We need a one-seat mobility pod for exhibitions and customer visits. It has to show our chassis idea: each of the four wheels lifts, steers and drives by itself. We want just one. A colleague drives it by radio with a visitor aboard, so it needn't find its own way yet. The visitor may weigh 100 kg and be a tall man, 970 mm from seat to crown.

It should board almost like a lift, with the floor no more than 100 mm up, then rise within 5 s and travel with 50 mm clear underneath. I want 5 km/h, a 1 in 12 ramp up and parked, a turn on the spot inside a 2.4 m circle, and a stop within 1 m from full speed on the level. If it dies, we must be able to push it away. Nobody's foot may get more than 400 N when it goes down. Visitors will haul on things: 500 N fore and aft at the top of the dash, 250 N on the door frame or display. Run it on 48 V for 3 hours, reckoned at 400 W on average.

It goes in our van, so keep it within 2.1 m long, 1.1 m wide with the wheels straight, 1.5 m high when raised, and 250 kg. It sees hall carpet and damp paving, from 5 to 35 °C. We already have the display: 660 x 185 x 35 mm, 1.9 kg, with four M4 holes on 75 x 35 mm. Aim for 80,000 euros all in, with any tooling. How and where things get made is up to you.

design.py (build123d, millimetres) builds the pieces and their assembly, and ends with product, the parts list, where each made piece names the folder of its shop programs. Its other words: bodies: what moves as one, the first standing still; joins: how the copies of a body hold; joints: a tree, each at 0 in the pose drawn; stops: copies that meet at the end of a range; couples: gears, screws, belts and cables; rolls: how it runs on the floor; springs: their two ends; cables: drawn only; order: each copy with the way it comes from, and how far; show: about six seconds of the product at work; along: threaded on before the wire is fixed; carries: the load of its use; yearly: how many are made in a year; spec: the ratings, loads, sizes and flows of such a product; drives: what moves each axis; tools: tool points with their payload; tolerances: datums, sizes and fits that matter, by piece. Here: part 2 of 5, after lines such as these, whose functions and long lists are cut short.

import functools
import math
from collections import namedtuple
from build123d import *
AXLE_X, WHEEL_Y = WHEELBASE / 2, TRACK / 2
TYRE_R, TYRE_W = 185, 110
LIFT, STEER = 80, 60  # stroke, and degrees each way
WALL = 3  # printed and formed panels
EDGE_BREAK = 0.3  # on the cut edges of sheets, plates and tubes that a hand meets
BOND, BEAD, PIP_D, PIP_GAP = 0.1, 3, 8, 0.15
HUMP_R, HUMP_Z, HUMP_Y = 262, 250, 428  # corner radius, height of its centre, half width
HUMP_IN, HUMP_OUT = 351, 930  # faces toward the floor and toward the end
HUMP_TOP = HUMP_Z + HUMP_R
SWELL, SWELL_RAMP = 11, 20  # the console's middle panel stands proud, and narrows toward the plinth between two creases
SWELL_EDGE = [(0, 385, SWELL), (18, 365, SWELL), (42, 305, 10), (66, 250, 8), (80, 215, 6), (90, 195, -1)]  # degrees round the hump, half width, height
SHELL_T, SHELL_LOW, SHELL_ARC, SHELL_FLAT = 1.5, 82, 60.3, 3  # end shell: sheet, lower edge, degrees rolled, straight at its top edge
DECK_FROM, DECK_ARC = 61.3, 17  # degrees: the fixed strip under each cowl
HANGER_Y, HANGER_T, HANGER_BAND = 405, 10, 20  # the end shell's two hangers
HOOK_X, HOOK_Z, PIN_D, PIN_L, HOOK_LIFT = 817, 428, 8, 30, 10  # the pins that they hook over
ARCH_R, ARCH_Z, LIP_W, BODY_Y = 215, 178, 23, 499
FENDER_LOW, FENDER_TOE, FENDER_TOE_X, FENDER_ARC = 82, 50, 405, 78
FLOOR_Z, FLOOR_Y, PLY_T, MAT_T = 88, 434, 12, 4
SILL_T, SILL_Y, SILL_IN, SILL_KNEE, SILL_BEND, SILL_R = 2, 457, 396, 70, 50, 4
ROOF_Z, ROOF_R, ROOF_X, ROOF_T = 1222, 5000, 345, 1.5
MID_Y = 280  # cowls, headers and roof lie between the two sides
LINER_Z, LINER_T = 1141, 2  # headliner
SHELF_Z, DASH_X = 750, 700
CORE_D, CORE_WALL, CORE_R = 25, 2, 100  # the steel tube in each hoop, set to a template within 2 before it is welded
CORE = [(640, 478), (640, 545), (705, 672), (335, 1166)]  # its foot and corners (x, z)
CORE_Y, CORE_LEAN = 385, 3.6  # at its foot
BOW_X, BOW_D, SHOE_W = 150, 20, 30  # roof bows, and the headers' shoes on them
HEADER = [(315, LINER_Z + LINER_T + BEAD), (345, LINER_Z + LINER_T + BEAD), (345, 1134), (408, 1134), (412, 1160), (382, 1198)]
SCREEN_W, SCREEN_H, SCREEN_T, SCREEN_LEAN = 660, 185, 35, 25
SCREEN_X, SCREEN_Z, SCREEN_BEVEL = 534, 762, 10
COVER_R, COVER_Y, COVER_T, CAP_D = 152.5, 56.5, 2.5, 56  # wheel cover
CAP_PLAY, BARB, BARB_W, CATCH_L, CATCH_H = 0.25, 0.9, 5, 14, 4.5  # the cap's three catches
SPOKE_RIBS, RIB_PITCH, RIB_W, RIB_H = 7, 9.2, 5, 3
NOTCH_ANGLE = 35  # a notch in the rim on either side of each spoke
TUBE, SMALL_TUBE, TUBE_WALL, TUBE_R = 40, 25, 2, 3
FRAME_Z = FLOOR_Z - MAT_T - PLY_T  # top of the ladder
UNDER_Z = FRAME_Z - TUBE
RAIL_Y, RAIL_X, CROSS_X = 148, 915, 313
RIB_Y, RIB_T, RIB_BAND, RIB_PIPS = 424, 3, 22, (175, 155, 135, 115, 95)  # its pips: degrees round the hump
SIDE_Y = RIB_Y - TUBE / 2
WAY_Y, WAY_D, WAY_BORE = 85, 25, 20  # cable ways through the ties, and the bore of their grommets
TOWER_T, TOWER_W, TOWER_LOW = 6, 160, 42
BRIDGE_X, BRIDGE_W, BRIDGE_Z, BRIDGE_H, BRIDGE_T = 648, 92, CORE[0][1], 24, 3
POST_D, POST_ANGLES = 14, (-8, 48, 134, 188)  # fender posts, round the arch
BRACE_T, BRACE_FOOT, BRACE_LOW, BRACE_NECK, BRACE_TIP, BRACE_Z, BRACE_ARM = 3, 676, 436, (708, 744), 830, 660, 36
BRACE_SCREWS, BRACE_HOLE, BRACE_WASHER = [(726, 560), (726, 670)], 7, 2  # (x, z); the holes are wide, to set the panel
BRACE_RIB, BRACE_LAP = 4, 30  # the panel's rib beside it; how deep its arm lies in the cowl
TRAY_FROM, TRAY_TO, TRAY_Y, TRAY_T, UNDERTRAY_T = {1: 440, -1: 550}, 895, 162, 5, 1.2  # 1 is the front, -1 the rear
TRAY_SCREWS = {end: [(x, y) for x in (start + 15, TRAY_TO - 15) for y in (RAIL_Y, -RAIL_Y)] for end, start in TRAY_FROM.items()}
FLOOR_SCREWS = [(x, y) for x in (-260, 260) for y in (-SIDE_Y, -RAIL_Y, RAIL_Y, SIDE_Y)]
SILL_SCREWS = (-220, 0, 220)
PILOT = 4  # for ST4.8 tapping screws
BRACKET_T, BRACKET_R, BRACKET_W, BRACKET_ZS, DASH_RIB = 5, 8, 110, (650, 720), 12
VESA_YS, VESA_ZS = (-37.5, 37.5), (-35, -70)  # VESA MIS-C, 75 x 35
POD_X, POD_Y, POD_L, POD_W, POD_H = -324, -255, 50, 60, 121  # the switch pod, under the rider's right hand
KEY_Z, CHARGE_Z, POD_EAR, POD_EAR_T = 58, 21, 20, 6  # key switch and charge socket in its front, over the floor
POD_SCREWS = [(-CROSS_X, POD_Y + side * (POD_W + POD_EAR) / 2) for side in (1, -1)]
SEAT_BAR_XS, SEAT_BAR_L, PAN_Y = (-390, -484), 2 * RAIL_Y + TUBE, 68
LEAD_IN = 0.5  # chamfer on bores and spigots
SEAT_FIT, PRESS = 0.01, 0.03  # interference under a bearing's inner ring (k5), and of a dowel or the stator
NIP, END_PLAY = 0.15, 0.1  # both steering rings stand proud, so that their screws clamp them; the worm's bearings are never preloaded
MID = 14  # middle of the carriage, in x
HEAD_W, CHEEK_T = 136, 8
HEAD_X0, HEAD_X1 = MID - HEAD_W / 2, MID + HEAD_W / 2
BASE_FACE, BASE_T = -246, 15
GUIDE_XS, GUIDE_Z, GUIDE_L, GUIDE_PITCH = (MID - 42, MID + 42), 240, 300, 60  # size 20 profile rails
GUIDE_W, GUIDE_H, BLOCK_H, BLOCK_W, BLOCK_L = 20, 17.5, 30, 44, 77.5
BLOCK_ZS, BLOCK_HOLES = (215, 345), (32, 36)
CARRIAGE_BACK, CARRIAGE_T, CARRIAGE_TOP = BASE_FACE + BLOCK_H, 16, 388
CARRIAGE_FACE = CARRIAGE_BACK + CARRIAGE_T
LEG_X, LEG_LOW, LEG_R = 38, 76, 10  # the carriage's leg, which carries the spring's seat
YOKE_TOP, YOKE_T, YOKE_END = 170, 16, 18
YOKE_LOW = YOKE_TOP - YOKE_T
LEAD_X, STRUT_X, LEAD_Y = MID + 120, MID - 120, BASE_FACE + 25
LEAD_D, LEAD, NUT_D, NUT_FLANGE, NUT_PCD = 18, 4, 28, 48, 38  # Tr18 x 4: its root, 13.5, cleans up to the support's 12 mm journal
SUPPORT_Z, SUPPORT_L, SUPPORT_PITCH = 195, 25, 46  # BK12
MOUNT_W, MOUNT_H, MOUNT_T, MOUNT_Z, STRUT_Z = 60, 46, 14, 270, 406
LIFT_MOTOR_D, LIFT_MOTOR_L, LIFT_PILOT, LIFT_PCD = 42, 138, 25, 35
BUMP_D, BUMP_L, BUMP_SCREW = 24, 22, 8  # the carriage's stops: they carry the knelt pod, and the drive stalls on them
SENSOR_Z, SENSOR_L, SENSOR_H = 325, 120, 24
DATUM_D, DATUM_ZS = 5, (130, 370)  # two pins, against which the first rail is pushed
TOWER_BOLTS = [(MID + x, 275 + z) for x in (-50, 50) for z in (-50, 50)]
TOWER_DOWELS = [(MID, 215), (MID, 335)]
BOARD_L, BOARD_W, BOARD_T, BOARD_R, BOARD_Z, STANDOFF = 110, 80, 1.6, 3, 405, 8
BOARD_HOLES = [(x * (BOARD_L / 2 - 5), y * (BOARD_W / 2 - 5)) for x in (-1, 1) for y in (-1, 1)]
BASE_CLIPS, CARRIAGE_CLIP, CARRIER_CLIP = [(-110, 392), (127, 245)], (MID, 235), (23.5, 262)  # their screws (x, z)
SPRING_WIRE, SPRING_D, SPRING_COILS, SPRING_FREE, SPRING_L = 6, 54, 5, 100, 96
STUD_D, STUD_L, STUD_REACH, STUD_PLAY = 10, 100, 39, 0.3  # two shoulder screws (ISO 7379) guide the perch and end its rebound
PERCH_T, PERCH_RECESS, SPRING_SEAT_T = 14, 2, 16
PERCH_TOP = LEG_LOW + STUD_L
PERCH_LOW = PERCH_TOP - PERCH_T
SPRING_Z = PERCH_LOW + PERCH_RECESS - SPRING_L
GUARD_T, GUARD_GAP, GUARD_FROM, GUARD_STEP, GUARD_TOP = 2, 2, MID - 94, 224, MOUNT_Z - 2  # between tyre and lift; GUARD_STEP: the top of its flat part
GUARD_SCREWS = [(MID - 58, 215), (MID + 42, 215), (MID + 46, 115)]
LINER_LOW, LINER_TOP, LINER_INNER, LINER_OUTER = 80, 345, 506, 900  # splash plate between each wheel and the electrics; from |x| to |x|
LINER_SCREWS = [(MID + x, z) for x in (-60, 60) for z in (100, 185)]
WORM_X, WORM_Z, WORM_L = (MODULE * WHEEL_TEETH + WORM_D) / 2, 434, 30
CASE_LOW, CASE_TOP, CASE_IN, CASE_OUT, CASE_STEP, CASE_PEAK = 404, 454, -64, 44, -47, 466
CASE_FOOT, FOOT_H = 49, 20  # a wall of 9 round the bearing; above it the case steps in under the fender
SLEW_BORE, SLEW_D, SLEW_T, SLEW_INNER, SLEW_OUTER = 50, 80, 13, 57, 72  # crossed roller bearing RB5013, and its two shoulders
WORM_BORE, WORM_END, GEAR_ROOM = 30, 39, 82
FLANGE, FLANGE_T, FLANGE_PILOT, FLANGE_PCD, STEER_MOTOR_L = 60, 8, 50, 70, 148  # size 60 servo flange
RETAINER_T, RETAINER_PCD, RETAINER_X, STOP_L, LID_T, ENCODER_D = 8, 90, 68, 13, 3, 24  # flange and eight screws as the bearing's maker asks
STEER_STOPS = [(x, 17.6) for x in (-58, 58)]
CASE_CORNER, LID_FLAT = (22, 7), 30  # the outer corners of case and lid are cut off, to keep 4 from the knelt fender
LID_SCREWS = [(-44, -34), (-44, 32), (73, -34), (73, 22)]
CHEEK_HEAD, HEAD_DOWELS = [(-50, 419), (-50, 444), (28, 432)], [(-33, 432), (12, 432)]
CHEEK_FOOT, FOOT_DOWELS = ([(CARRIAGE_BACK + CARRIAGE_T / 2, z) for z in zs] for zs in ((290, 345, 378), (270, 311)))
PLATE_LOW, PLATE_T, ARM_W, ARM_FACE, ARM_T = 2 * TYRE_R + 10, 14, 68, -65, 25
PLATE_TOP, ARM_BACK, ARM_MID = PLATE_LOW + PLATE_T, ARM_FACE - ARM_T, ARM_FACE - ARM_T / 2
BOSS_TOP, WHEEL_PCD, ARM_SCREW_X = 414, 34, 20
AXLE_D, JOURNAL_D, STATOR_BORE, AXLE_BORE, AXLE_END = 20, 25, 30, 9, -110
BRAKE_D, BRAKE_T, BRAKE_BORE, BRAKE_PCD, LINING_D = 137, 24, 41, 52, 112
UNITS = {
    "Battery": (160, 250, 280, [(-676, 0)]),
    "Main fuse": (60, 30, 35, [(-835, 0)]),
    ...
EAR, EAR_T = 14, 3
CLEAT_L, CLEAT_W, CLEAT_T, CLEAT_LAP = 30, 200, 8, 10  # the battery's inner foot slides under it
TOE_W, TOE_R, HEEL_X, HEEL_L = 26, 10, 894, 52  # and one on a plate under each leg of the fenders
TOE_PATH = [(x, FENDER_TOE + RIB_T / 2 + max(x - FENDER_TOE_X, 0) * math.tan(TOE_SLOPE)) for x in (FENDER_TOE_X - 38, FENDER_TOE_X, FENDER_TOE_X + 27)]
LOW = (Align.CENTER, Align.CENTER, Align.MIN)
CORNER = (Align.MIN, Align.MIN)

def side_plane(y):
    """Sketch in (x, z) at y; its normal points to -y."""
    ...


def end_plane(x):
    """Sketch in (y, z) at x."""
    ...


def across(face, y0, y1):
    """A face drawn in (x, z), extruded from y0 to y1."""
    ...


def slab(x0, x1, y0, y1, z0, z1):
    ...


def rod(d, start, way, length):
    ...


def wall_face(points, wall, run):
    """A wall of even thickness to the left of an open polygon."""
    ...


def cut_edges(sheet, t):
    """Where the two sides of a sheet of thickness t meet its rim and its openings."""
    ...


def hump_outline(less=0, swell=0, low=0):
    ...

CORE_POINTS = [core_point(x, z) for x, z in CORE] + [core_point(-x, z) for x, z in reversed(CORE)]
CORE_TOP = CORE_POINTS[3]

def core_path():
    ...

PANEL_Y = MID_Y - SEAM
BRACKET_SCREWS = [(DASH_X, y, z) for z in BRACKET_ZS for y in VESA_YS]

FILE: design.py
@functools.cache
def make_header():
    """Black beam over each window: it carries the roof on its top and the headliner under its lip; three arms reach to shoes on the roof bow."""
    under, bow = ROOF_Z - ROOF_T - BEAD, Vector(BOW_X, 0, CORE_TOP.Z)
    top = [(x, under - x * x / (2 * ROOF_R)) for x in (ROOF_X + 8, ROOF_X - 30)]
    with BuildPart() as piece:
        add(across(wall_face(HEADER + top, WALL, 14), -PANEL_Y, PANEL_Y))
        cheek = Face(Wire.make_polygon([(HEADER[1][0] + 2, HEADER[2][1] + 4), (HEADER[3][0] - 6, HEADER[3][1] + 2), (HEADER[4][0] - 3, HEADER[4][1]),
                                        (HEADER[5][0] - 2, HEADER[5][1] - 2), (top[0][0], top[0][1] - 2), (HEADER[1][0] + 2, top[0][1] - 1.5)]))
        arm = Face(Wire.make_polygon([(BOW_X + 2, HEADER[0][1] + 1), (HEADER[1][0] + 6, HEADER[0][1] + 1), (HEADER[1][0] + 6, top[0][1] - 2),
                                      (BOW_X + 2, under - 4)]))
        for y0, y1 in ((-PANEL_Y, WALL - PANEL_Y), (-WALL / 2, WALL / 2), (PANEL_Y - WALL, PANEL_Y)):
            add([across(cheek, y0, y1), across(arm, y0, y1)])
        ys = (SHOE_W / 2 - PANEL_Y, 0, PANEL_Y - SHOE_W / 2)
        add([rod(BOW_D + 2 * (BEAD + WALL), bow + Vector(0, y - SHOE_W / 2), OUTBOARD, SHOE_W) for y in ys])
        add(rod(BOW_D + 2 * BEAD, bow - Vector(0, MID_Y), OUTBOARD, 2 * MID_Y), mode=Mode.SUBTRACT)
        split(bisect_by=end_plane(BOW_X + 2))
        radial = Vector(ROOF_X - 12, 0, math.sqrt(ROOF_R ** 2 - (ROOF_X - 12) ** 2)).normalized()
        for y in ys:  # pips toward bow, roof and headliner
            add([rod(PIP_D, bow + Vector(BOW_D / 2 + BOND, y), (1, 0, 0), BEAD + 1),
                 rod(PIP_D, Vector(0, y, ROOF_Z - ROOF_R) + radial * (ROOF_R - ROOF_T - BOND), -radial, BEAD + 1),
                 rod(PIP_D, (HEADER[0][0] + 7, y, LINER_Z + LINER_T + BOND), UP, BEAD + 1)])
    return piece.part


ROOF_ARC = math.degrees(math.asin(ROOF_X / ROOF_R))


@functools.cache
def make_roof():
    with BuildPart() as piece:
        with BuildSketch(side_plane(PANEL_Y)):
            with BuildLine():
                CenterArc((0, ROOF_Z - ROOF_R), ROOF_R - ROOF_T / 2, 90 - ROOF_ARC, 2 * ROOF_ARC)
            trace(line_width=ROOF_T)
        extrude(amount=2 * PANEL_Y)
        chamfer(cut_edges(piece, ROOF_T), EDGE_BREAK)
    return piece.part


@functools.cache
def make_headliner():
    with BuildPart() as piece:
        Box(2 * (HEADER[1][0] - 16), 2 * PANEL_Y, LINER_T, align=LOW)
    return piece.part


# ================================================================ wheel cover
CUP_Y, COVER_PCD = 48, 38  # the cover's cup stands on the drum's boss, and closes its bore
COVER_SCREWS = [(COVER_PCD / 2 * math.cos(math.radians(a)), COVER_PCD / 2 * math.sin(math.radians(a))) for a in (60, 180, 300)]


@functools.cache
def make_wheel_cover():
    """A disc along z with a bevelled and notched rim, three ribbed spokes and a slit along each side of them."""
    face, spoke = COVER_Y + COVER_T, SPOKE_RIBS * RIB_PITCH
    top, cup = face + RIB_H, CAP_D / 2 + CAP_PLAY
    with BuildPart() as piece:
        with BuildSketch(Plane.XZ):
            Polygon((0, CUP_Y), (cup + COVER_T, CUP_Y), (cup + COVER_T, COVER_Y), (COVER_R, COVER_Y), (COVER_R, top), (COVER_R - 3, top), (COVER_R - 13, face),
                    (cup, face), (cup, CUP_Y + WALL), (0, CUP_Y + WALL), align=None)
        revolve(axis=Axis.Z)
        with BuildSketch(Plane.XY.offset(face - 1)):
            for angle in (0, 120, 240):
                for k in range(SPOKE_RIBS):
                    y = (k - (SPOKE_RIBS - 1) / 2) * RIB_PITCH
                    start = (abs(y) + RIB_W / 2) * math.tan(math.radians(30)) + 1
                    add(Rot(0, 0, angle) * Pos(start, y) * Rectangle(COVER_R, RIB_W, align=(Align.MIN, Align.CENTER), mode=Mode.PRIVATE))
            Circle(COVER_R - 2, mode=Mode.INTERSECT)
            Circle(cup + 2, mode=Mode.SUBTRACT)
        extrude(amount=RIB_H + 0.8)
        with BuildSketch(Plane.XY.offset(COVER_Y)):
            with PolarLocations(0, 3):
                with Locations((72, spoke / 2 + 3), (72, -spoke / 2 - 3)):
                    SlotOverall(92, 5)
        extrude(amount=COVER_T, mode=Mode.SUBTRACT)
        with BuildSketch(Plane.XY.offset(face - 0.8)):
            for side in (1, -1):
                with PolarLocations(COVER_R - 10, 3, side * NOTCH_ANGLE):
                    SlotOverall(14, 2)
        extrude(amount=2 * RIB_H, mode=Mode.SUBTRACT)
        with Locations([(x, y, CUP_Y + WALL) for x, y in COVER_SCREWS]):
            Hole(2.25, WALL)
        with Locations((0, 0, CUP_Y + WALL)), PolarLocations(cup, 3):  # windows for the cap's barbs
            Box(3 * COVER_T, BARB_W + 2, 2.5, align=LOW, mode=Mode.SUBTRACT)
    return piece.part


@functools.cache
def make_hub_cap():
    """Hides the cover's screws. Three catches, cut from its skirt, snap into the cup, and a blade in its notch prises it out"""
    r, floor, face = CAP_D / 2, CUP_Y + WALL, COVER_Y + COVER_T
    barb = Face(Wire.make_polygon([(r - 0.5, 0, floor), (r, 0, floor), (r + BARB, 0, floor + 1.2), (r + BARB, 0, floor + 1.6),
                                   (r - 0.5, 0, floor + 2.1 + BARB)]))
    slit = lambda low: Face(Wire.make_polygon([(r - 3, 0, low), (r + 1, 0, low), (r + 1, 0, floor + CATCH_H + 1), (r - 3, 0, floor + CATCH_H + 1)]))
    arc = lambda length: math.degrees(length / r)
    with BuildPart() as piece:
        with Locations((0, 0, floor)):
            Cylinder(r, face + RIB_H + 1 - floor, align=LOW)
        fillet(piece.edges().sort_by(Axis.Z)[-1], 2.5)
        with Locations((0, 0, floor)):
            Cylinder(r - COVER_T, 9, align=LOW, mode=Mode.SUBTRACT)
        for angle in (0, 120, 240):
            revolve(Rot(0, 0, angle - arc(CATCH_L)) * slit(floor + CATCH_H), Axis.Z, arc(CATCH_L + BARB_W / 2 + 1), mode=Mode.SUBTRACT)
            revolve(Rot(0, 0, angle + arc(BARB_W / 2)) * slit(floor), Axis.Z, arc(1), mode=Mode.SUBTRACT)
            revolve(Rot(0, 0, angle - arc(BARB_W / 2)) * barb, Axis.Z, arc(BARB_W))
        with Locations((-r, 0, face)):
            Box(2.6, 7, 1.5, align=LOW, mode=Mode.SUBTRACT)
    return piece.part


# ================================================================ holes
# kind: "drill", "ream", "tap" (d is the thread), "counterbore" or "countersink" (d is the screw). depth is the thread's or the hole's.
Holes = namedtuple("Holes", "name kind d points way depth through", defaults=[True])
PITCH = {3: 0.5, 4: 0.7, 5: 0.8, 6: 1, 8: 1.25, 10: 1.5}
TAP_DRILL = {3: 2.5, 4: 3.3, 5: 4.2, 6: 5, 8: 6.8, 10: 8.5}
CLEAR = {3: 3.4, 4: 4.5, 5: 5.5, 6: 6.6, 8: 9, 10: 11}
COUNTERBORE = {5: (10, 5.5), 6: (11, 7), 8: (15, 9)}
DOWN, UP, INBOARD, OUTBOARD = (0, 0, -1), (0, 0, 1), (0, -1, 0), (0, 1, 0)


def pilot_depth(holes):
    return holes.depth + 2 * PITCH[holes.d]


def drill_out(sets):
    """Cuts sets of holes from the part in hand."""
    for h in sets:
        with Locations([Plane(origin=p, z_dir=-Vector(h.way)).location for p in h.points]):
            if h.kind == "counterbore":
                CounterBoreHole(CLEAR[h.d] / 2, COUNTERBORE[h.d][0] / 2, COUNTERBORE[h.d][1], h.depth)
            elif h.kind == "countersink":
                CounterSinkHole(CLEAR[h.d] / 2, 1.12 * h.d, h.depth, counter_sink_angle=90)
            else:
                Hole(h.d / 2, h.depth)
            if h.kind == "tap" and not h.through:
                Hole(TAP_DRILL[h.d] / 2, pilot_depth(h))


def ring_of(pcd, count, start=45, x=0, y=0):
    return [(x + pcd / 2 * math.cos(a), y + pcd / 2 * math.sin(a)) for a in (math.radians(start + 360 * k / count) for k in range(count))]


def at_z(points, z):
    return [(x, y, z) for x, y in points]


def at_y(points, y):
    return [(x, y, z) for x, z in points]


def at_x(points, x):
    return [(x, y, z) for y, z in points]


def half_section(profile):
    """The sketch of a turned shape, through points (diameter, z)."""
    return Face(Wire.make_polygon([(d / 2, 0, z) for d, z in profile]))


def spun(profile):
    return Solid.revolve(half_section(profile), 360, Axis.Z)


def turned(profile):
    with BuildPart() as piece:
        revolve(half_section(profile), Axis.Z)
    return piece.part


def sleeve(bore, d, z0, z1):
    return turned([(bore, z0), (d, z0), (d, z1), (bore, z1)])


def rounded_outline(points, r):
    with BuildSketch() as sketch:
        Polygon(*points, align=None)
        fillet(sketch.vertices(), r)
    face = sketch.sketch.face()
    return face if face.normal_at().Z > 0 else -face


def plate(outline, t, holes=(), edge_break=0):
    with BuildPart() as piece:
        extrude(outline, amount=t, dir=UP)
        if edge_break:
            chamfer(cut_edges(piece, t), edge_break)
        if holes:
            drill_out(holes)
    return piece.part


def pierced(outline, holes):
    """An outline less round holes (x, y, d)."""
    return (outline - [Pos(x, y) * Face(Wire.make_circle(d / 2)) for x, y, d in holes]).face()


def oblong(x0, x1, y0, y1, r):
    return rounded_outline([(x0, y0), (x1, y0), (x1, y1), (x0, y1)], r)


# ================================================================ frame
def along(xs, z, y=0):
    return [(x, y, z) for x in xs]


FLOOR_XS = sorted({x for x, _ in FLOOR_SCREWS})
TRAY_XS = sorted({end * x for end, screws in TRAY_SCREWS.items() for x, _ in screws})
OUTRIGGER_Y = (RAIL_Y + SIDE_Y) / 2
TUBES = {  # size, length, holes
    "rail": (TUBE, 2 * RAIL_X, [Holes("floor and tray screws", "drill", PILOT, along(FLOOR_XS + TRAY_XS, TUBE / 2), DOWN, 5),
                                Holes("undertray screws", "drill", PILOT, along(SILL_SCREWS, -TUBE / 2), UP, 5)]),
    "side_tube": (TUBE, 2 * CROSS_X + TUBE, [Holes("floor screws", "drill", PILOT, along(FLOOR_XS, TUBE / 2), DOWN, 5),
                                             Holes("sill screws", "drill", PILOT, along(SILL_SCREWS, -TUBE / 2), UP, 5)]),
    "tie": (TUBE, 2 * RAIL_Y - TUBE, [Holes("cable ways", "drill", WAY_D, along((-WAY_Y, 0, WAY_Y), 0, TUBE / 2), INBOARD, TUBE)]),
    "outrigger": (TUBE, SIDE_Y - RAIL_Y - TUBE, [Holes("vent", "drill", PILOT, along([0], -TUBE / 2), UP, 5),
                                                 Holes("switch pod", "drill", PILOT, along([y + OUTRIGGER_Y for _, y in POD_SCREWS], TUBE / 2), DOWN, 5)]),
    "end_beam": (SMALL_TUBE, 2 * RIB_Y, [Holes("shell screws", "drill", CLEAR[5], along((-HANGER_Y, HANGER_Y), SMALL_TUBE / 2), DOWN, 5),
                                         Holes("way for their heads", "drill", 11, along((-HANGER_Y, HANGER_Y), -SMALL_TUBE / 2), UP, 5)]),
    "seat_bar": (SMALL_TUBE, SEAT_BAR_L, [Holes("cushion's screws", "drill", CLEAR[6], along((-PAN_Y, PAN_Y), SMALL_TUBE / 2), DOWN, 5),
                                          Holes("way for their heads", "drill", 12, along((-PAN_Y, PAN_Y), -SMALL_TUBE / 2), UP, 5)]),
}


def box_tube(name):
    size, length, holes = TUBES[name]
    with BuildPart() as piece:
        with BuildSketch(Plane.YZ):
            RectangleRounded(size, size, TUBE_R)
            RectangleRounded(size - 2 * TUBE_WALL, size - 2 * TUBE_WALL, TUBE_R - TUBE_WALL, mode=Mode.SUBTRACT)
        extrude(amount=length / 2, both=True)
        if holes:
            drill_out(holes)
    return piece.part


def make_rail():
    return box_tube("rail")


def make_side_tube():
    return box_tube("side_tube")


def make_tie():
    return box_tube("tie")


def make_outrigger():
    return box_tube("outrigger")


def make_end_beam():
    return box_tube("end_beam")


def make_seat_bar():
    """Its ends stay open, so they are broken, and so are the mouths of the holes underneath."""
    tube = box_tube("seat_bar")
    with BuildPart() as piece:
        add(tube)
        ends, underside = piece.faces().filter_by(Axis.X), piece.faces().sort_by(Axis.Z)[0]
        chamfer([*ends.edges(), *underside.edges().filter_by(GeomType.CIRCLE)], EDGE_BREAK)
    return piece.part


def make_hoop_core():
    path = core_path()
    with BuildPart() as piece:
        with BuildSketch(Plane(origin=CORE_POINTS[0], z_dir=CORE_POINTS[1] - CORE_POINTS[0])):
            Circle(CORE_D / 2)
            Circle(CORE_D / 2 - CORE_WALL, mode=Mode.SUBTRACT)
        sweep(path=path)
    return piece.part


BOW_END, COPE_D = round(CORE_TOP.Y - 9), CORE_D


def make_roof_bow():
    """Coped at both ends to the hoop cores."""
    with BuildPart() as piece:
        with BuildSketch(Plane.YZ):
            Circle(BOW_D / 2)
            Circle(BOW_D / 2 - TUBE_WALL, mode=Mode.SUBTRACT)
        extrude(amount=BOW_END, both=True)
        with Locations((CORE_TOP.Y + BOND, 0), (-CORE_TOP.Y - BOND, 0)):
            Cylinder(COPE_D / 2, 2 * BOW_D, mode=Mode.SUBTRACT)
    return piece.part


BOARD_SCREWS = [(MID + x, BOARD_Z + z) for x, z in BOARD_HOLES]
TOWER_HOLES = [Holes("board standoffs", "tap", 3, at_z(BOARD_SCREWS, TOWER_T), DOWN, TOWER_T),
               Holes("splash plate", "tap", 4, at_z(LINER_SCREWS, TOWER_T), DOWN, TOWER_T),
               Holes("dowel", "ream", 8.1, at_z(TOWER_DOWELS[:1], TOWER_T), DOWN, TOWER_T)]


def tower_outline():
    outline = oblong(MID - TOWER_W / 2, MID + TOWER_W / 2, TOWER_LOW, BRIDGE_Z, 3)
    return pierced(outline - Pos(*TOWER_DOWELS[1]) * SlotOverall(12, 8.3, rotation=90, mode=Mode.PRIVATE), [(x, z, CLEAR[10]) for x, z in TOWER_BOLTS])


def make_tower():
    return plate(tower_outline(), TOWER_T, TOWER_HOLES, EDGE_BREAK)


def splash_outline(hand):
    """In a corner's (x, z); hand is 1 where the corner's +x points to the pod's end. Open round the tower's bolts and the cable clips."""
    x0, x1 = sorted(hand * (x - AXLE_X) for x in (LINER_INNER, LINER_OUTER))
    left, right, step = MID - 66, LEAD_X + 8, TOWER_DOWELS[0][1] - 12
    beyond = [(x1, LINER_TOP), (right, LINER_TOP), (right, step)] if hand > 0 else [(x1, step)]
    outline = rounded_outline([(x0, LINER_LOW), (x1, LINER_LOW), *beyond, (left, step), (left, LINER_TOP), (x0, LINER_TOP)], 10)
    return pierced(outline, [(x, z, CLEAR[4]) for x, z in LINER_SCREWS])


def make_splash_plate_left():
    return plate(splash_outline(1), LINER_T)


def make_splash_plate_right():
    return plate(splash_outline(-1), LINER_T)


POSTS = [((ARCH_R + LIP_W / 2) * math.cos(math.radians(a)), ARCH_Z + (ARCH_R + LIP_W / 2) * math.sin(math.radians(a))) for a in POST_ANGLES]


def rib_outline():
    """Follows the inside of the hump, a bead's thickness under the bonded shell and deck. Lugs take the bridge, the side tube, the fender's posts,
    the end shell's pin and the plates of two contact strips."""
    top, low, inner, outer = HUMP_TOP + 10, FRAME_Z, HUMP_IN + HUMP_R, HUMP_OUT - HUMP_R
    pip = lambda x, angle: Pos(x, HUMP_Z) * Rot(0, 0, angle) * oblong(HUMP_R - RIB_BAND, HUMP_R, -PIP_D / 2, PIP_D / 2, 1)
    deck_from = outer + HUMP_R * math.cos(math.radians(DECK_FROM))
    with BuildSketch() as sketch:
        add(Face(hump_outline(WALL + BEAD, low=low)))
        add([pip(inner, angle) & Face(hump_outline(WALL + PIP_GAP)) for angle in RIB_PIPS])
        add([pip(outer, DECK_FROM + share * DECK_ARC) & Face(hump_outline(SHELL_T + BOND)) for share in (0.25, 0.75)])
        add(Face(hump_outline(SHELL_T + BOND, low=low)) & oblong(deck_from + 5, HUMP_OUT + 10, 0, top, 1))
        add(Face(hump_outline(WALL + RIB_BAND, low=0)), mode=Mode.SUBTRACT)
        add(oblong(BRIDGE_X - BRIDGE_W / 2 - 7, BRIDGE_X + BRIDGE_W / 2 + 7, BRIDGE_Z - 7, BRIDGE_Z + BRIDGE_H + 1, 4))
        band, (x, z) = HUMP_IN + WALL + RIB_BAND, TOE_PATH[-1]
        add(rounded_outline([(CROSS_X - 15, FENDER_TOE), (FENDER_TOE_X, FENDER_TOE), (x + 2, z), (x - 3, z + 6), (band - 2, z + 6),
                             (band - 2, low + 20), (HUMP_IN + WALL + BEAD + 1, low + 20), (HUMP_IN + WALL + BEAD + 1, low - 6), (CROSS_X - 15, low - 6)], 1))
        add(oblong(HEEL_X - HEEL_L / 2, HUMP_OUT - RIB_BAND / 2, low, low + 15, 1))
        for (x, z), angle in zip(POSTS, POST_ANGLES):
            lug = Pos(AXLE_X + x, z) * Rot(0, 0, angle) * oblong(-11, 120, -11, 11, 10)
            add(lug & Face(hump_outline(WALL + RIB_BAND / 2)))
        add(oblong(HOOK_X - 11, HUMP_OUT, HOOK_Z - 11, top, 10) & Face(hump_outline(WALL + RIB_BAND / 2)))
    return pierced(sketch.sketch.face(), [(HOOK_X, HOOK_Z, PIN_D + 0.2), *((AXLE_X + x, z, CLEAR[6]) for x, z in POSTS)])


def make_arch_rib():
    return plate(rib_outline(), RIB_T, edge_break=EDGE_BREAK)


BEAM_X, BEAM_TOP = HUMP_OUT - SHELL_T - BOND - SMALL_TUBE / 2, FRAME_Z + SMALL_TUBE
HANGER_HOLES = [Holes("shell screw", "tap", 5, [(BEAM_X, BEAM_TOP, HANGER_T / 2)], OUTBOARD, 12, False)]


def hanger_outline():
    """Follows the inside of the end shell, from its foot on the end beam to a hook that drops over the pin."""
    left, low = HOOK_X - 13, HOOK_Z - PIN_D / 2
    room = Face(hump_outline(SHELL_T + HANGER_BAND)) - oblong(left - 10, HUMP_OUT, low, HUMP_TOP, 1)
    with BuildSketch() as sketch:
        add((Face(hump_outline(SHELL_T + BOND, low=BEAM_TOP)) & oblong(left, HUMP_OUT + 10, 0, HUMP_TOP, 1)) - room)
        with Locations((HOOK_X, HOOK_Z + PIN_D / 2 + 1 - 10)):
            SlotOverall(20, PIN_D + 1, rotation=90, mode=Mode.SUBTRACT)
        fillet([v for v in sketch.vertices() if v.X < left + 1 or abs(v.Y - low) < 0.01], 2)
    return sketch.sketch.face()


def make_shell_hanger():
    return plate(hanger_outline(), HANGER_T, HANGER_HOLES)


def folded(path, t, r, y0, y1):
    """Sheet of thickness t along a middle line in (x, z), with inner bend radius r, from y0 to y1."""
    with BuildPart() as piece:
        with BuildSketch(side_plane(y1)):
            with BuildLine():
                FilletPolyline(*path, radius=r + t / 2)
            trace(line_width=t)
        extrude(amount=y1 - y0)
    return piece.part


BRIDGE_PATH = [(side * (BRIDGE_W - BRIDGE_T) / 2, z) for side, z in ((-1, BRIDGE_H), (-1, BRIDGE_T / 2), (1, BRIDGE_T / 2), (1, BRIDGE_H))]
BRIDGE_HOLES = [(CORE[0][0] - BRIDGE_X, y, CORE_D + 0.6) for y in (CORE_Y, -CORE_Y)]


def make_bridge():
    """Ties the two towers of an axle together and takes the hoops' feet."""
    channel = folded(BRIDGE_PATH, BRIDGE_T, BRIDGE_T, -RIB_Y, RIB_Y)
    with BuildPart() as piece:
        add(channel)
        for x, y, d in BRIDGE_HOLES:
            with Locations((x, y, BRIDGE_T)):
                Hole(d / 2, BRIDGE_T)
    return piece.part


def brace_outline():
    """In (x, z): a foot on the tower, a neck through the hump, and an arm into the cowl."""
    (x0, x1), low, high = BRACE_NECK, BRACE_Z - BRACE_ARM / 2, BRACE_Z + BRACE_ARM / 2
    outline = rounded_outline([(BRACE_FOOT, BRACE_LOW), (x0 + 10, BRACE_LOW), (x1, BRIDGE_Z - 12), (x1, low - 50), (BRACE_TIP - BRACE_LAP - 6, low),
                               (BRACE_TIP, low), (BRACE_TIP, high), (x1, high + 6), (x0, high + 6), (x0, BRIDGE_Z + 8), (x0 - 10, BRIDGE_Z - 4),
                               (BRACE_FOOT, BRIDGE_Z - 4)], 3)
    return pierced(outline, [(x, z, BRACE_HOLE) for x, z in BRACE_SCREWS])


def make_cowl_brace():
    return plate(brace_outline(), BRACE_T)


def make_toe_plate():
    """Follows the lower edge of a fender's inner leg, and carries a contact strip."""
    return folded(TOE_PATH, RIB_T, TOE_R, -TOE_W / 2, TOE_W / 2)


def heel_outline():
    return oblong(-HEEL_L / 2, HEEL_L / 2, -TOE_W / 2, TOE_W / 2, 2)


def make_heel_plate():
    """Carries a contact strip under a fender's outer leg, level with the end beam's."""
    return plate(heel_outline(), RIB_T)


def core_plate_outline():
    return pierced(oblong(-BRIDGE_W / 2, BRIDGE_W / 2, -35, 35, 2), [(BRIDGE_HOLES[0][0], 0, BRIDGE_HOLES[0][2])])


def make_core_plate():
    """Closes the bridge over a hoop's foot, which is so welded at two levels."""
    return plate(core_plate_outline(), BRIDGE_T)


POST_L = BODY_Y - WALL - BEAD - RIB_Y - RIB_T
POST_TIP = POST_L + BEAD - PIP_GAP
POST_THREAD = Holes("screw", "tap", 6, [(0, 0, 0)], UP, 14, False)


def make_fender_post():
    with BuildPart() as piece:
        Cylinder(POST_D / 2, POST_L, align=LOW)
        chamfer(piece.edges().filter_by(GeomType.CIRCLE), 0.5)
        Cylinder(PIP_D / 2, POST_TIP, align=LOW)
        drill_out([POST_THREAD])
    return piece.part


def floor_outline(notch):
    """notch: how far a gap under the switch pod reaches forward, and its half width."""
    nose, end, (reach, wide) = HUMP_IN - SWELL - 1.5, HUMP_IN - 1.5, notch
    half = [(nose, SWELL_EDGE[0][1] + 2), (end, SWELL_EDGE[0][1] + SWELL_RAMP + 2), (end, FLOOR_Y), (-end, FLOOR_Y)]
    gap = [(-end, POD_Y + wide), (reach, POD_Y + wide), (reach, POD_Y - wide), (-end, POD_Y - wide)]
    return rounded_outline(half + gap + [(x, -y) for x, y in reversed(half)], 5)


FLOOR_SEAT = 6  # the floor screws' heads lie this deep
FLOOR_NOTCH, MAT_NOTCH = (-CROSS_X - TUBE / 2, 16), (POD_X + POD_L / 2 + 2.5, POD_W / 2 + POD_EAR + 2.5)


def make_floor():
    outline = floor_outline(FLOOR_NOTCH)
    with BuildPart() as piece:
        extrude(outline, amount=PLY_T)
        with Locations(at_z(FLOOR_SCREWS, PLY_T)):
            CounterBoreHole(CLEAR[5] / 2, 6, FLOOR_SEAT)
        with Locations(at_z(POD_SCREWS, PLY_T)):
            Hole(CLEAR[5] / 2)
    return piece.part


def make_mat():
    return plate(floor_outline(MAT_NOTCH), MAT_T)


UNDERTRAY_SCREWS = [(x, y) for x in SILL_SCREWS for y in (-SIDE_Y, -RAIL_Y, RAIL_Y, SIDE_Y)]


def undertray_outline():
    return pierced(oblong(-CROSS_X - TUBE / 2, CROSS_X + TUBE / 2, 2 - RIB_Y, RIB_Y - 2, 10), [(x, y, CLEAR[5]) for x, y in UNDERTRAY_SCREWS])


def make_undertray():
    return plate(undertray_outline(), UNDERTRAY_T, edge_break=EDGE_BREAK)


SILL_Z, SILL_X = UNDER_Z - UNDERTRAY_T - SILL_T / 2, HUMP_IN - 2
SILL_SLOPE = 25
SILL_PATH = [(SILL_IN - 4, SILL_Z), (SILL_Y - SILL_T / 2, SILL_Z), (SILL_Y - SILL_T / 2, SILL_KNEE),
             (SILL_Y - SILL_T / 2 - SILL_SLOPE * math.sin(math.radians(SILL_BEND)), SILL_KNEE + SILL_SLOPE * math.cos(math.radians(SILL_BEND)))]
SILL_HOLES = [(SIDE_Y, y, CLEAR[5]) for y in SILL_SCREWS]

def make_sill():
    """Drawn along y; x is outboard."""
    strip = folded(SILL_PATH, SILL_T, SILL_R, -SILL_X, SILL_X)
    with BuildPart() as piece:
        add(strip)
        for x, y, d in SILL_HOLES:
            with Locations((x, y, SILL_Z)):
                Hole(d / 2, SILL_T)
        chamfer(cut_edges(piece, SILL_T), EDGE_BREAK)
    return piece.part


def sill_rib_outline():
    """In (y, z): it fills the sill's fold, and carries a foot that steps on it."""
    out, inner, slope = SILL_Y - SILL_T - 0.3, FLOOR_Y + 2, math.radians(SILL_BEND)
    knee = SILL_KNEE - (SILL_T / 2 + 0.3) * math.tan(slope / 2)
    return rounded_outline([(RIB_Y, UNDER_Z + TUBE_R), (out, UNDER_Z + TUBE_R), (out, knee), (inner, knee + (out - inner) / math.tan(slope)),
                            (inner, FRAME_Z - 1), (RIB_Y, FRAME_Z - 1)], 2)


def make_sill_rib():
    return plate(sill_rib_outline(), RIB_T)


def unit_holes(name):
    length, width = UNITS[name][:2]
    return [(-(length + EAR) / 2, y) for y in (-width / 3, width / 3)] if name == "Battery" else [(side * (length + EAR) / 2, 0) for side in (-1, 1)]


UNIT_SCREWS = [(x + u, y + v) for name, unit in UNITS.items() for x, y in unit[3] for u, v in unit_holes(name)]
CLEAT_X = UNITS["Battery"][3][0][0] + UNITS["Battery"][0] / 2 + EAR - CLEAT_LAP
CLEAT_SCREWS = [(CLEAT_X + (CLEAT_L + CLEAT_LAP) / 2, side * (CLEAT_W / 2 - 25)) for side in (1, -1)]


def make_battery_cleat():
    with BuildPart() as piece:
        with Locations((CLEAT_X + CLEAT_L / 2, 0)):
            Box(CLEAT_L, CLEAT_W, CLEAT_T, align=LOW)
        with Locations((CLEAT_X, 0)):
            Box(2 * CLEAT_LAP + 1, CLEAT_W, EAR_T, align=LOW, mode=Mode.SUBTRACT)
        chamfer(piece.edges().filter_by(Axis.Y).group_by(Axis.X)[0].sort_by(Axis.Z)[0], 2)
        with Locations(at_z(CLEAT_SCREWS, CLEAT_T)):
            Hole(CLEAR[5] / 2)
    return piece.part


def tray_holes(end):
    return [Holes("units", "tap", 5, [(end * x, end * y, TRAY_T) for x, y in UNIT_SCREWS + CLEAT_SCREWS if end * x > 0], DOWN, TRAY_T)]


def tray_outline(end):
    return pierced(oblong(TRAY_FROM[end], TRAY_TO, -TRAY_Y, TRAY_Y, 10), [(x, y, CLEAR[5]) for x, y in TRAY_SCREWS[end]])


def make_front_tray():
    return plate(tray_outline(1), TRAY_T, tray_holes(1), EDGE_BREAK)


def make_battery_tray():
    return plate(tray_outline(-1), TRAY_T, tray_holes(-1), EDGE_BREAK)


SCREEN = Pos(SCREEN_X, 0, SCREEN_Z) * Rot(0, SCREEN_LEAN, 0)
VESA_SCREWS = [(y, z) for z in VESA_ZS for y in VESA_YS]
BRACKET_Z = SHELF_Z + BRACKET_T
BRACKET_BACK = Plane(origin=(SCREEN * Pos((SCREEN_T + BRACKET_T) / 2, 0, 0)).position,
                     z_dir=(math.cos(math.radians(SCREEN_LEAN)), 0, -math.sin(math.radians(SCREEN_LEAN))))
BRACKET_KNEE = BRACKET_BACK.origin.X + (BRACKET_Z - BRACKET_BACK.origin.Z) * math.tan(math.radians(SCREEN_LEAN))
BRACKET_LEG = 80
BRACKET_X = DASH_X - BRACKET_T / 2
BRACKET_PATH = [(BRACKET_X, BRACKET_ZS[0] - 12), (BRACKET_X, BRACKET_Z), (BRACKET_KNEE, BRACKET_Z),
                (BRACKET_KNEE - BRACKET_LEG * math.sin(math.radians(SCREEN_LEAN)), BRACKET_Z - BRACKET_LEG * math.cos(math.radians(SCREEN_LEAN)))]
SCREEN_SCREWS = [SCREEN * Pos(SCREEN_T / 2 + BRACKET_T, y, z) * Rot(0, 90, 0) for y, z in VESA_SCREWS]


def make_display_bracket():
    """One leg lies on the dash's wall, the other on the display's back."""
    strip = folded(BRACKET_PATH, BRACKET_T, BRACKET_R, -BRACKET_W / 2, BRACKET_W / 2)
    with BuildPart() as piece:
        add(strip)
        with Locations([Pos(*p) * Rot(0, 90, 0) for p in BRACKET_SCREWS]):
            Hole(CLEAR[5] / 2, BRACKET_T + 1)
        with Locations(SCREEN_SCREWS):
            Hole(CLEAR[4] / 2, BRACKET_T + 1)
    return piece.part


# ================================================================ lift
GUIDE_SCREWS = [(x, GUIDE_Z + k * GUIDE_PITCH) for x in GUIDE_XS for k in range(-2, 3)]
BLOCKS = [(x, z) for x in GUIDE_XS for z in BLOCK_ZS]
BLOCK_SCREWS = [(x + u * BLOCK_HOLES[0] / 2, z + v * BLOCK_HOLES[1] / 2) for x, z in BLOCKS for u in (-1, 1) for v in (-1, 1)]
BUMPS = [(MID, YOKE_TOP + BUMP_D / 2), (MID, YOKE_LOW - LIFT - BUMP_D / 2)]
SUPPORT_SCREWS = [(LEAD_X + u * SUPPORT_PITCH / 2, SUPPORT_Z + SUPPORT_L / 2 + v * 6.5) for u in (-1, 1) for v in (-1, 1)]
MOUNT_SCREWS = [(x + u * SUPPORT_PITCH / 2, z + MOUNT_T / 2) for x, z in ((LEAD_X, MOUNT_Z), (STRUT_X, STRUT_Z)) for u in (-1, 1)]
SENSOR_SCREWS = [(MID, SENSOR_Z + u * (SENSOR_L / 2 - 6)) for u in (-1, 1)]
DATUM_PINS = [(GUIDE_XS[0] - (GUIDE_W + DATUM_D) / 2, z) for z in DATUM_ZS]
BASE_HOLES = [Holes(name, kind, d, at_y(points, BASE_FACE), INBOARD, BASE_T) for name, kind, d, points in (
    ("guide rails and cable clips", "tap", 5, GUIDE_SCREWS + BASE_CLIPS), ("support and mounts", "tap", 6, SUPPORT_SCREWS + MOUNT_SCREWS),
    ("height sensor", "tap", 4, SENSOR_SCREWS), ("tower bolts", "tap", 10, TOWER_BOLTS), ("dowels", "ream", 8 - PRESS, TOWER_DOWELS),
    ("datum pins", "ream", DATUM_D - PRESS, DATUM_PINS), ("stops", "tap", BUMP_SCREW, BUMPS))]


def base_outline():
    left, right, low, rails = STRUT_X - MOUNT_W / 2 - 3, LEAD_X + MOUNT_W / 2 + 3, BUMPS[1][1] - 14, GUIDE_Z - GUIDE_L / 2 - 4
    outline = rounded_outline([(MID - 22, low), (MID + 22, low), (HEAD_X1, rails), (HEAD_X1, SUPPORT_Z - 5), (right, SUPPORT_Z - 5), (right, MOUNT_Z + 22),
                               (HEAD_X1, MOUNT_Z + 40), (HEAD_X1, CARRIAGE_TOP + 4), (HEAD_X0 + 30, CARRIAGE_TOP + 4), (HEAD_X0 - 10, STRUT_Z + MOUNT_T + 2),
                               (left, STRUT_Z + MOUNT_T + 2), (left, STRUT_Z - 20), (HEAD_X0, STRUT_Z - 85), (HEAD_X0, rails)], 8)
    windows = [oblong(MID - 24, MID + 24, z0, z1, 12) for z0, z1 in ((low + 34, BUMPS[0][1] - 18), (228, 260), (282, 322))]
    return (outline - windows).face()


def make_corner_base():
    outline = base_outline()
    with BuildPart() as piece:
        extrude(side_plane(BASE_FACE) * outline, amount=BASE_T, dir=INBOARD)
        chamfer(cut_edges(piece, BASE_T), EDGE_BREAK)
        drill_out(BASE_HOLES)
    return piece.part


CARRIAGE_MID = CARRIAGE_BACK + CARRIAGE_T / 2
YOKE_SCREWS, LEG_SCREWS = ([(x, CARRIAGE_MID) for x in xs] for xs in ((GUIDE_XS[0], MID), (LEG_X + 11, HEAD_X1 - 10)))
DOWEL_DEPTH = 9
SIDES = ((HEAD_X0, (1, 0, 0)), (HEAD_X1, (-1, 0, 0)))
CARRIAGE_HOLES = [Holes("guide blocks", "counterbore", 5, at_y(BLOCK_SCREWS, CARRIAGE_FACE), INBOARD, CARRIAGE_T),
                  Holes("cable clip and guard", "tap", 5, at_y([CARRIAGE_CLIP, *GUARD_SCREWS], CARRIAGE_FACE), INBOARD, CARRIAGE_T),
                  *(Holes("cheek", "tap", 8, at_x(CHEEK_FOOT, x), inward, 14, False) for x, inward in SIDES),
                  *(Holes("cheek's dowels", "ream", 6 - PRESS, at_x(FOOT_DOWELS, x), inward, DOWEL_DEPTH, False) for x, inward in SIDES),
                  Holes("yoke", "tap", 8, at_z(YOKE_SCREWS, YOKE_TOP), UP, 16, False),
                  Holes("spring seat", "tap", 8, at_z(LEG_SCREWS, LEG_LOW), UP, 20, False)]


def carriage_outline():
    with BuildSketch() as sketch:
        Polygon((HEAD_X0, YOKE_TOP), (LEG_X, YOKE_TOP), (LEG_X, LEG_LOW), (HEAD_X1, LEG_LOW), (HEAD_X1, CARRIAGE_TOP), (HEAD_X0, CARRIAGE_TOP), align=None)
        fillet(sketch.vertices().sort_by_distance((LEG_X, YOKE_TOP))[0], LEG_R)
    return sketch.sketch.face()


def carriage_window():
    return oblong(MID - 40, MID + 40, BLOCK_ZS[0] + 32, BLOCK_ZS[1] - 32, 12)


def make_carriage():
    outline, window = carriage_outline(), carriage_window()
    with BuildPart() as piece:
        with BuildSketch(side_plane(CARRIAGE_FACE)):
            add(outline)
            add(window, mode=Mode.SUBTRACT)
        extrude(amount=CARRIAGE_T)
        drill_out(CARRIAGE_HOLES)
    return piece.part


YOKE_BACK, YOKE_TIP = BASE_FACE + 3, LEG_X - LEG_R - 1
YOKE_HOLES = [Holes("carriage", "drill", CLEAR[8], at_z(YOKE_SCREWS, YOKE_TOP), DOWN, YOKE_T),
              Holes("damper", "drill", 8.4, [(STRUT_X, LEAD_Y, YOKE_TOP)], DOWN, YOKE_T)]


def yoke_notch():
    return oblong(GUIDE_XS[0] - 18, GUIDE_XS[0] + 16, BASE_FACE - 20, BASE_FACE + GUIDE_H + 2, 6)


def make_yoke():
    """Under the carriage: the damper at one end, and at the other a tongue between the two bump stops."""
    notch = yoke_notch()
    with BuildPart() as piece:
        with BuildSketch(Plane.XY.offset(YOKE_LOW)):
            with Locations((STRUT_X - YOKE_END, YOKE_BACK)):
                Rectangle(YOKE_TIP - STRUT_X + YOKE_END, CARRIAGE_FACE - YOKE_BACK, align=CORNER)
            add(notch, mode=Mode.SUBTRACT)
        extrude(amount=YOKE_T)
        drill_out(YOKE_HOLES)
    return piece.part


NUT_SCREWS, STUDS = ring_of(NUT_PCD, 4, x=LEAD_X, y=LEAD_Y), ring_of(2 * STUD_REACH, 2, 0, LEAD_X, LEAD_Y)
SPRING_ROOM, STUD_END = SPRING_D + 1, STUD_REACH + 11
PERCH_HOLES = [Holes("lead nut", "tap", 5, at_z(NUT_SCREWS, PERCH_TOP), DOWN, PERCH_T),
               Holes("guide studs", "drill", STUD_D + STUD_PLAY, at_z(STUDS, PERCH_TOP), DOWN, PERCH_T)]
SPRING_SEAT_LOW, DRAIN_D = LEG_LOW - SPRING_SEAT_T, LEAD_D + 4
SPRING_SEAT_HOLES = [Holes("guide studs", "tap", 8, at_z(STUDS, LEG_LOW), DOWN, SPRING_SEAT_T),
                     Holes("carriage", "counterbore", 8, at_z(LEG_SCREWS, SPRING_SEAT_LOW), UP, SPRING_SEAT_T)]


def perch_outline():
    half = [(STUD_END, 11), (20, SPRING_ROOM / 2 + 3), (-20, SPRING_ROOM / 2 + 3), (-STUD_END, 11)]
    return rounded_outline([(LEAD_X + side * x, LEAD_Y + side * y) for side in (1, -1) for x, y in half], 8)


def make_spring_perch():
    """Carries the lead nut, and presses on the top of the spring."""
    outline = perch_outline()
    with BuildPart() as piece:
        extrude(Pos(0, 0, PERCH_LOW) * outline, amount=PERCH_T, dir=UP)
        with Locations((LEAD_X, LEAD_Y, PERCH_TOP)):
            CounterSinkHole(NUT_D / 2, NUT_D / 2 + LEAD_IN, PERCH_T, counter_sink_angle=90)
        with Locations((LEAD_X, LEAD_Y, PERCH_LOW)):
            Cylinder(SPRING_ROOM / 2, PERCH_RECESS, align=LOW, mode=Mode.SUBTRACT)
        drill_out(PERCH_HOLES)
    return piece.part


def spring_seat_outline():
    wide = SPRING_ROOM / 2 + 3
    return rounded_outline([(LEG_X, CARRIAGE_BACK - 14), (LEAD_X - 20, LEAD_Y - wide), (LEAD_X + 20, LEAD_Y - wide), (LEAD_X + STUD_END, LEAD_Y - 11),
                            (LEAD_X + STUD_END, LEAD_Y + 11), (LEAD_X + 20, LEAD_Y + wide), (LEG_X, LEAD_Y + wide)], 6)


def make_spring_seat():
    """Screwed under the carriage's leg; the spring stands in its cup."""
    outline = spring_seat_outline()
    with BuildPart() as piece:
        extrude(Pos(0, 0, SPRING_SEAT_LOW) * outline, amount=SPRING_SEAT_T, dir=UP)
        with Locations((LEAD_X, LEAD_Y, LEG_LOW)):
            CounterBoreHole(DRAIN_D / 2, SPRING_ROOM / 2, LEG_LOW - SPRING_Z, SPRING_SEAT_T)
        drill_out(SPRING_SEAT_HOLES)
    return piece.part


def make_lift_guard():
    """Rides on the carriage, so it always faces the tyre. Its flat covers the rails, and its hood the screw, nut, spring and studs."""
    front, tip, start = LEAD_Y + SPRING_ROOM / 2 + 3 + GUARD_GAP, LEAD_X + STUD_END + GUARD_GAP, HEAD_X1 + CHEEK_T + GUARD_GAP
    hood = [(tip, LEAD_Y - 24), (tip, LEAD_Y + 12), (LEAD_X + 21, front), (start, front)]
    with BuildPart() as piece:
        extrude(Pos(0, 0, SPRING_SEAT_LOW) * wall_face(hood[::-1], GUARD_T, 4), amount=GUARD_TOP - SPRING_SEAT_LOW, dir=UP)
        add(slab(GUARD_FROM, HEAD_X1, CARRIAGE_FACE, CARRIAGE_FACE + GUARD_T, SPRING_SEAT_LOW, GUARD_STEP))
        add(slab(HEAD_X1 - GUARD_T, HEAD_X1, CARRIAGE_FACE, front + GUARD_T, SPRING_SEAT_LOW, FOOT_DOWELS[0][1] - 14))
        add(slab(HEAD_X1 - GUARD_T, start, front, front + GUARD_T, SPRING_SEAT_LOW, FOOT_DOWELS[0][1] - 14))
        # Two low ribs stiffen the flat, the upper one as a lid over the spring's seat.
        add([slab(GUARD_FROM, x, CARRIAGE_FACE, front + GUARD_T, z, z + GUARD_T) for x, z in ((LEG_X - 1, SPRING_SEAT_LOW), (HEAD_X1, LEG_LOW + 0.5))])
        add(slab(LEG_X - 1, start, CARRIAGE_BACK, front, SPRING_SEAT_LOW, LEG_LOW + 0.5), mode=Mode.SUBTRACT)
        drill_out([Holes("carriage", "drill", CLEAR[5], at_y(GUARD_SCREWS, CARRIAGE_FACE + GUARD_T), INBOARD, GUARD_T)])
    return piece.part


MOUNT_BACK = BASE_FACE - LEAD_Y
MOUNT_CROSS = Holes("base screws", "drill", CLEAR[6], [(u * SUPPORT_PITCH / 2, MOUNT_BACK + MOUNT_H, MOUNT_T / 2) for u in (-1, 1)], INBOARD, MOUNT_H)
MOTOR_MOUNT_HOLES = [MOUNT_CROSS, Holes("gearhead", "drill", CLEAR[4], at_z(ring_of(LIFT_PCD, 4), MOUNT_T), DOWN, MOUNT_T)]
STRUT_SEAT_HOLES = [MOUNT_CROSS, Holes("damper rod", "drill", 8.4, [(0, 0, MOUNT_T)], DOWN, MOUNT_T)]


def mount(holes, pilot=0):
    with BuildPart() as piece:
        with Locations((0, MOUNT_BACK + MOUNT_H / 2)):
            Box(MOUNT_W, MOUNT_H, MOUNT_T, align=LOW)
        if pilot:
            with Locations((0, 0, MOUNT_T)):
                CounterSinkHole(pilot / 2, pilot / 2 + LEAD_IN, MOUNT_T, counter_sink_angle=90)
        drill_out(holes)
    return piece.part


def make_motor_mount():
    return mount(MOTOR_MOUNT_HOLES, LIFT_PILOT)


def make_strut_seat():
    return mount(STRUT_SEAT_HOLES)


def make_spring():
    return sleeve(SPRING_D - 2 * SPRING_WIRE, SPRING_D, 0, SPRING_L)


CHEEK_HOLES = [Holes("dowels", "ream", 6.03, at_z(HEAD_DOWELS + FOOT_DOWELS, CHEEK_T), DOWN, CHEEK_T)]


def cheek_outline():
    """In (y, z): a gusset from the carriage to the steering case, clear of the turning tyre."""
    low = FOOT_DOWELS[0][1] - 10
    outline = rounded_outline([(CASE_OUT - 4, CASE_LOW + 3), (CASE_OUT - 4, CASE_TOP), (-100, CASE_TOP), (CARRIAGE_BACK - 5, CARRIAGE_TOP + 3),
                               (CARRIAGE_BACK - 5, low), (CARRIAGE_FACE + 4, low), (-100, CASE_LOW + 3)], 6)
    window = rounded_outline([(-192, 305), (-116, 421), (-192, 382)], 6)
    return pierced(outline - window, [(y, z, CLEAR[8]) for y, z in CHEEK_HEAD + CHEEK_FOOT])


def make_cheek():
    return plate(cheek_outline(), CHEEK_T, CHEEK_HOLES)


# ================================================================ steering
SLEW_LOW, GEAR_FLOOR = CASE_LOW - NIP, CASE_LOW + SLEW_T + 5
SLEW_TOP, WORM_SEAT = SLEW_LOW + SLEW_T, WORM_END + END_PLAY
FLANGE_SCREWS, RETAINER_SCREWS = ring_of(FLANGE_PCD, 4, x=WORM_X, y=WORM_Z), ring_of(RETAINER_PCD, 8, 22.5)
CASE_HOLES = [Holes("lid", "tap", 4, at_z(LID_SCREWS, CASE_TOP), DOWN, 9, False), Holes("retainer", "tap", 5, at_z(RETAINER_SCREWS, CASE_LOW), UP, 10.5, False),
              Holes("motor, lower", "tap", 5, at_y(FLANGE_SCREWS[2:], CASE_IN), OUTBOARD, 14, False),
              Holes("motor, upper", "tap", 5, at_y(FLANGE_SCREWS[:2], CASE_IN), OUTBOARD, 13.5, False),
              *(Holes("cheek", "tap", 8, at_x(CHEEK_HEAD, x), inward, 13.5, False) for x, inward in SIDES),
              *(Holes("cheek's dowels", "ream", 6 - PRESS, at_x(HEAD_DOWELS, x), inward, DOWEL_DEPTH, False) for x, inward in SIDES)]
WORM_AXIS = Pos(WORM_X, 0, WORM_Z) * Rot(-90, 0, 0)
PILOT_T, WORM_RELIEF = 3, (22, 1)
RELIEF_END, END_CAP_D = WORM_END + WORM_RELIEF[1], 16  # an anvil reaches the tip bearing's inner ring through the wall; an end cap then keeps the grease in
END_CAP_T = CASE_OUT - RELIEF_END
END_CAP_SEAT = Holes("way for the anvil", "ream", END_CAP_D, [(WORM_X, RELIEF_END, WORM_Z)], OUTBOARD, END_CAP_T)


SLEW_ROOM = [(0, CASE_LOW), (SLEW_D + 1, CASE_LOW), (SLEW_D, CASE_LOW + LEAD_IN), (SLEW_D, SLEW_TOP), (SLEW_OUTER, SLEW_TOP), (SLEW_OUTER, GEAR_FLOOR),
             (GEAR_ROOM, GEAR_FLOOR), (GEAR_ROOM, CASE_TOP), (0, CASE_TOP)]
WORM_ROOM = [(0, CASE_IN), (FLANGE_PILOT + 1, CASE_IN), (FLANGE_PILOT, CASE_IN + LEAD_IN), (FLANGE_PILOT, CASE_IN + PILOT_T),
             (WORM_BORE + 1, CASE_IN + PILOT_T), (WORM_BORE, CASE_IN + PILOT_T + LEAD_IN),
             (WORM_BORE, WORM_SEAT), (WORM_RELIEF[0], WORM_SEAT), (WORM_RELIEF[0], RELIEF_END), (0, RELIEF_END)]


def case_outline():
    """In plan, above the foot."""
    return Face(Wire.make_polygon([(HEAD_X0, CASE_IN), (HEAD_X1, CASE_IN), (HEAD_X1, CASE_OUT - CASE_CORNER[1]), (HEAD_X1 - CASE_CORNER[0], CASE_OUT),
                                   (HEAD_X0, CASE_OUT)]))


def make_steering_case():
    outline = case_outline()
    with BuildPart() as piece:
        extrude(Pos(0, 0, CASE_LOW) * outline, amount=CASE_TOP - CASE_LOW, dir=UP)
        add(slab(HEAD_X0, HEAD_X1, CASE_IN, CASE_FOOT, CASE_LOW, CASE_LOW + FOOT_H))
        add(slab(HEAD_X0, HEAD_X1, CASE_IN, CASE_STEP + 1, CASE_TOP, CASE_PEAK))
        revolve(half_section(SLEW_ROOM), Axis.Z, mode=Mode.SUBTRACT)
        revolve(WORM_AXIS * half_section(WORM_ROOM), Axis((WORM_X, 0, WORM_Z), OUTBOARD), mode=Mode.SUBTRACT)
        drill_out([*CASE_HOLES, END_CAP_SEAT])
    return piece.part


RETAINER_HOLES = [Holes("screws", "countersink", 5, at_z(RETAINER_SCREWS, 0), UP, RETAINER_T),
                  Holes("stop screws", "tap", 6, at_z(STEER_STOPS, 0), UP, RETAINER_T)]


def retainer_outline():
    half = [(32, -CASE_FOOT), (53, -28), (RETAINER_X, 10), (RETAINER_X, 25), (32, CASE_FOOT)]
    return pierced(rounded_outline(half + [(-x, y) for x, y in reversed(half)], 8), [(0, 0, SLEW_OUTER)])


def make_bearing_retainer():
    outline = retainer_outline()
    with BuildPart() as piece:
        extrude(outline, amount=RETAINER_T, dir=UP)
        drill_out(RETAINER_HOLES)
    return piece.part


ENCODER_SCREWS = [(-18, 0), (18, 0)]
LID_HOLES = [Holes("encoder", "tap", 3, at_z(ENCODER_SCREWS, LID_T), DOWN, LID_T)]


def lid_outline():
    x0, x1, y = HEAD_X0 + 1, HEAD_X1 - 1, CASE_STEP + 2
    outline = rounded_outline([(x0, y), (x1, y), (x1, CASE_OUT - 14), (LID_FLAT, CASE_OUT), (-LID_FLAT, CASE_OUT), (x0, CASE_OUT - 6)], 5)
    return pierced(outline, [(0, 0, ENCODER_D + 0.3), *((*at, CLEAR[4]) for at in LID_SCREWS)])


def make_gear_lid():
    outline = lid_outline()
    with BuildPart() as piece:
        extrude(outline, amount=LID_T, dir=UP)
        drill_out(LID_HOLES)
    return piece.part


WHEEL_SCREWS, WHEEL_DOWEL = ring_of(WHEEL_PCD, 4), (0, -WHEEL_PCD / 2)
ARM_SCREWS = [(-ARM_SCREW_X, ARM_MID), (ARM_SCREW_X, ARM_MID)]
PLATE_HOLES = [Holes("worm wheel", "tap", 6, at_z(WHEEL_SCREWS, BOSS_TOP), DOWN, 15, False),
               Holes("wheel dowel", "ream", 6 - PRESS, at_z([WHEEL_DOWEL], BOSS_TOP), DOWN, BOSS_TOP - PLATE_LOW),
               Holes("carrier", "countersink", 10, at_z(ARM_SCREWS, PLATE_TOP), DOWN, PLATE_T),
               Holes("carrier dowel", "ream", 8.03, [(0, ARM_MID, PLATE_TOP)], DOWN, PLATE_T)]
BOSS_D = SLEW_BORE - 0.02


def plate_outline():
    with BuildSketch() as sketch:
        Circle(ARM_W / 2)
        Rectangle(ARM_W, 2 - ARM_BACK, align=(Align.CENTER, Align.MAX))
    return sketch.sketch.face()


def make_turning_plate():
    """Reaches over the tyre; its boss is the kingpin."""
    outline = plate_outline()
    with BuildPart() as piece:
        extrude(Pos(0, 0, PLATE_LOW) * outline, amount=PLATE_T)
        with Locations((0, 0, PLATE_TOP)):
            Cylinder(SLEW_INNER / 2, SLEW_LOW - PLATE_TOP, align=LOW)
            Cylinder(BOSS_D / 2, BOSS_TOP - PLATE_TOP, align=LOW)
        chamfer(piece.edges().sort_by(Axis.Z)[-1], LEAD_IN)
        drill_out(PLATE_HOLES)
    return piece.part


BRAKE_SCREWS = ring_of(BRAKE_PCD, 3, 270)
CARRIER_HOLES = [Holes("axle", "ream", AXLE_D, [(0, ARM_FACE, TYRE_R)], INBOARD, ARM_T),
                 Holes("brake", "drill", CLEAR[5], [(x, ARM_FACE, TYRE_R + z) for x, z in BRAKE_SCREWS], INBOARD, ARM_T),
                 Holes("turning plate", "tap", 10, at_z(ARM_SCREWS, PLATE_LOW), DOWN, 24, False),
                 Holes("dowel", "ream", 8 - PRESS, [(0, ARM_MID, PLATE_LOW)], DOWN, 14, False),
                 Holes("cable clip", "tap", 5, at_y([CARRIER_CLIP], ARM_BACK), OUTBOARD, 11, False)]
KEYWAY_TOP = AXLE_D / 2 + 2.8


def carrier_outline():
    with BuildSketch() as sketch:
        with Locations((0, TYRE_R)):
            Circle(ARM_W / 2)
            Rectangle(ARM_W, PLATE_LOW - TYRE_R, align=(Align.CENTER, Align.MIN))
    return sketch.sketch.face()
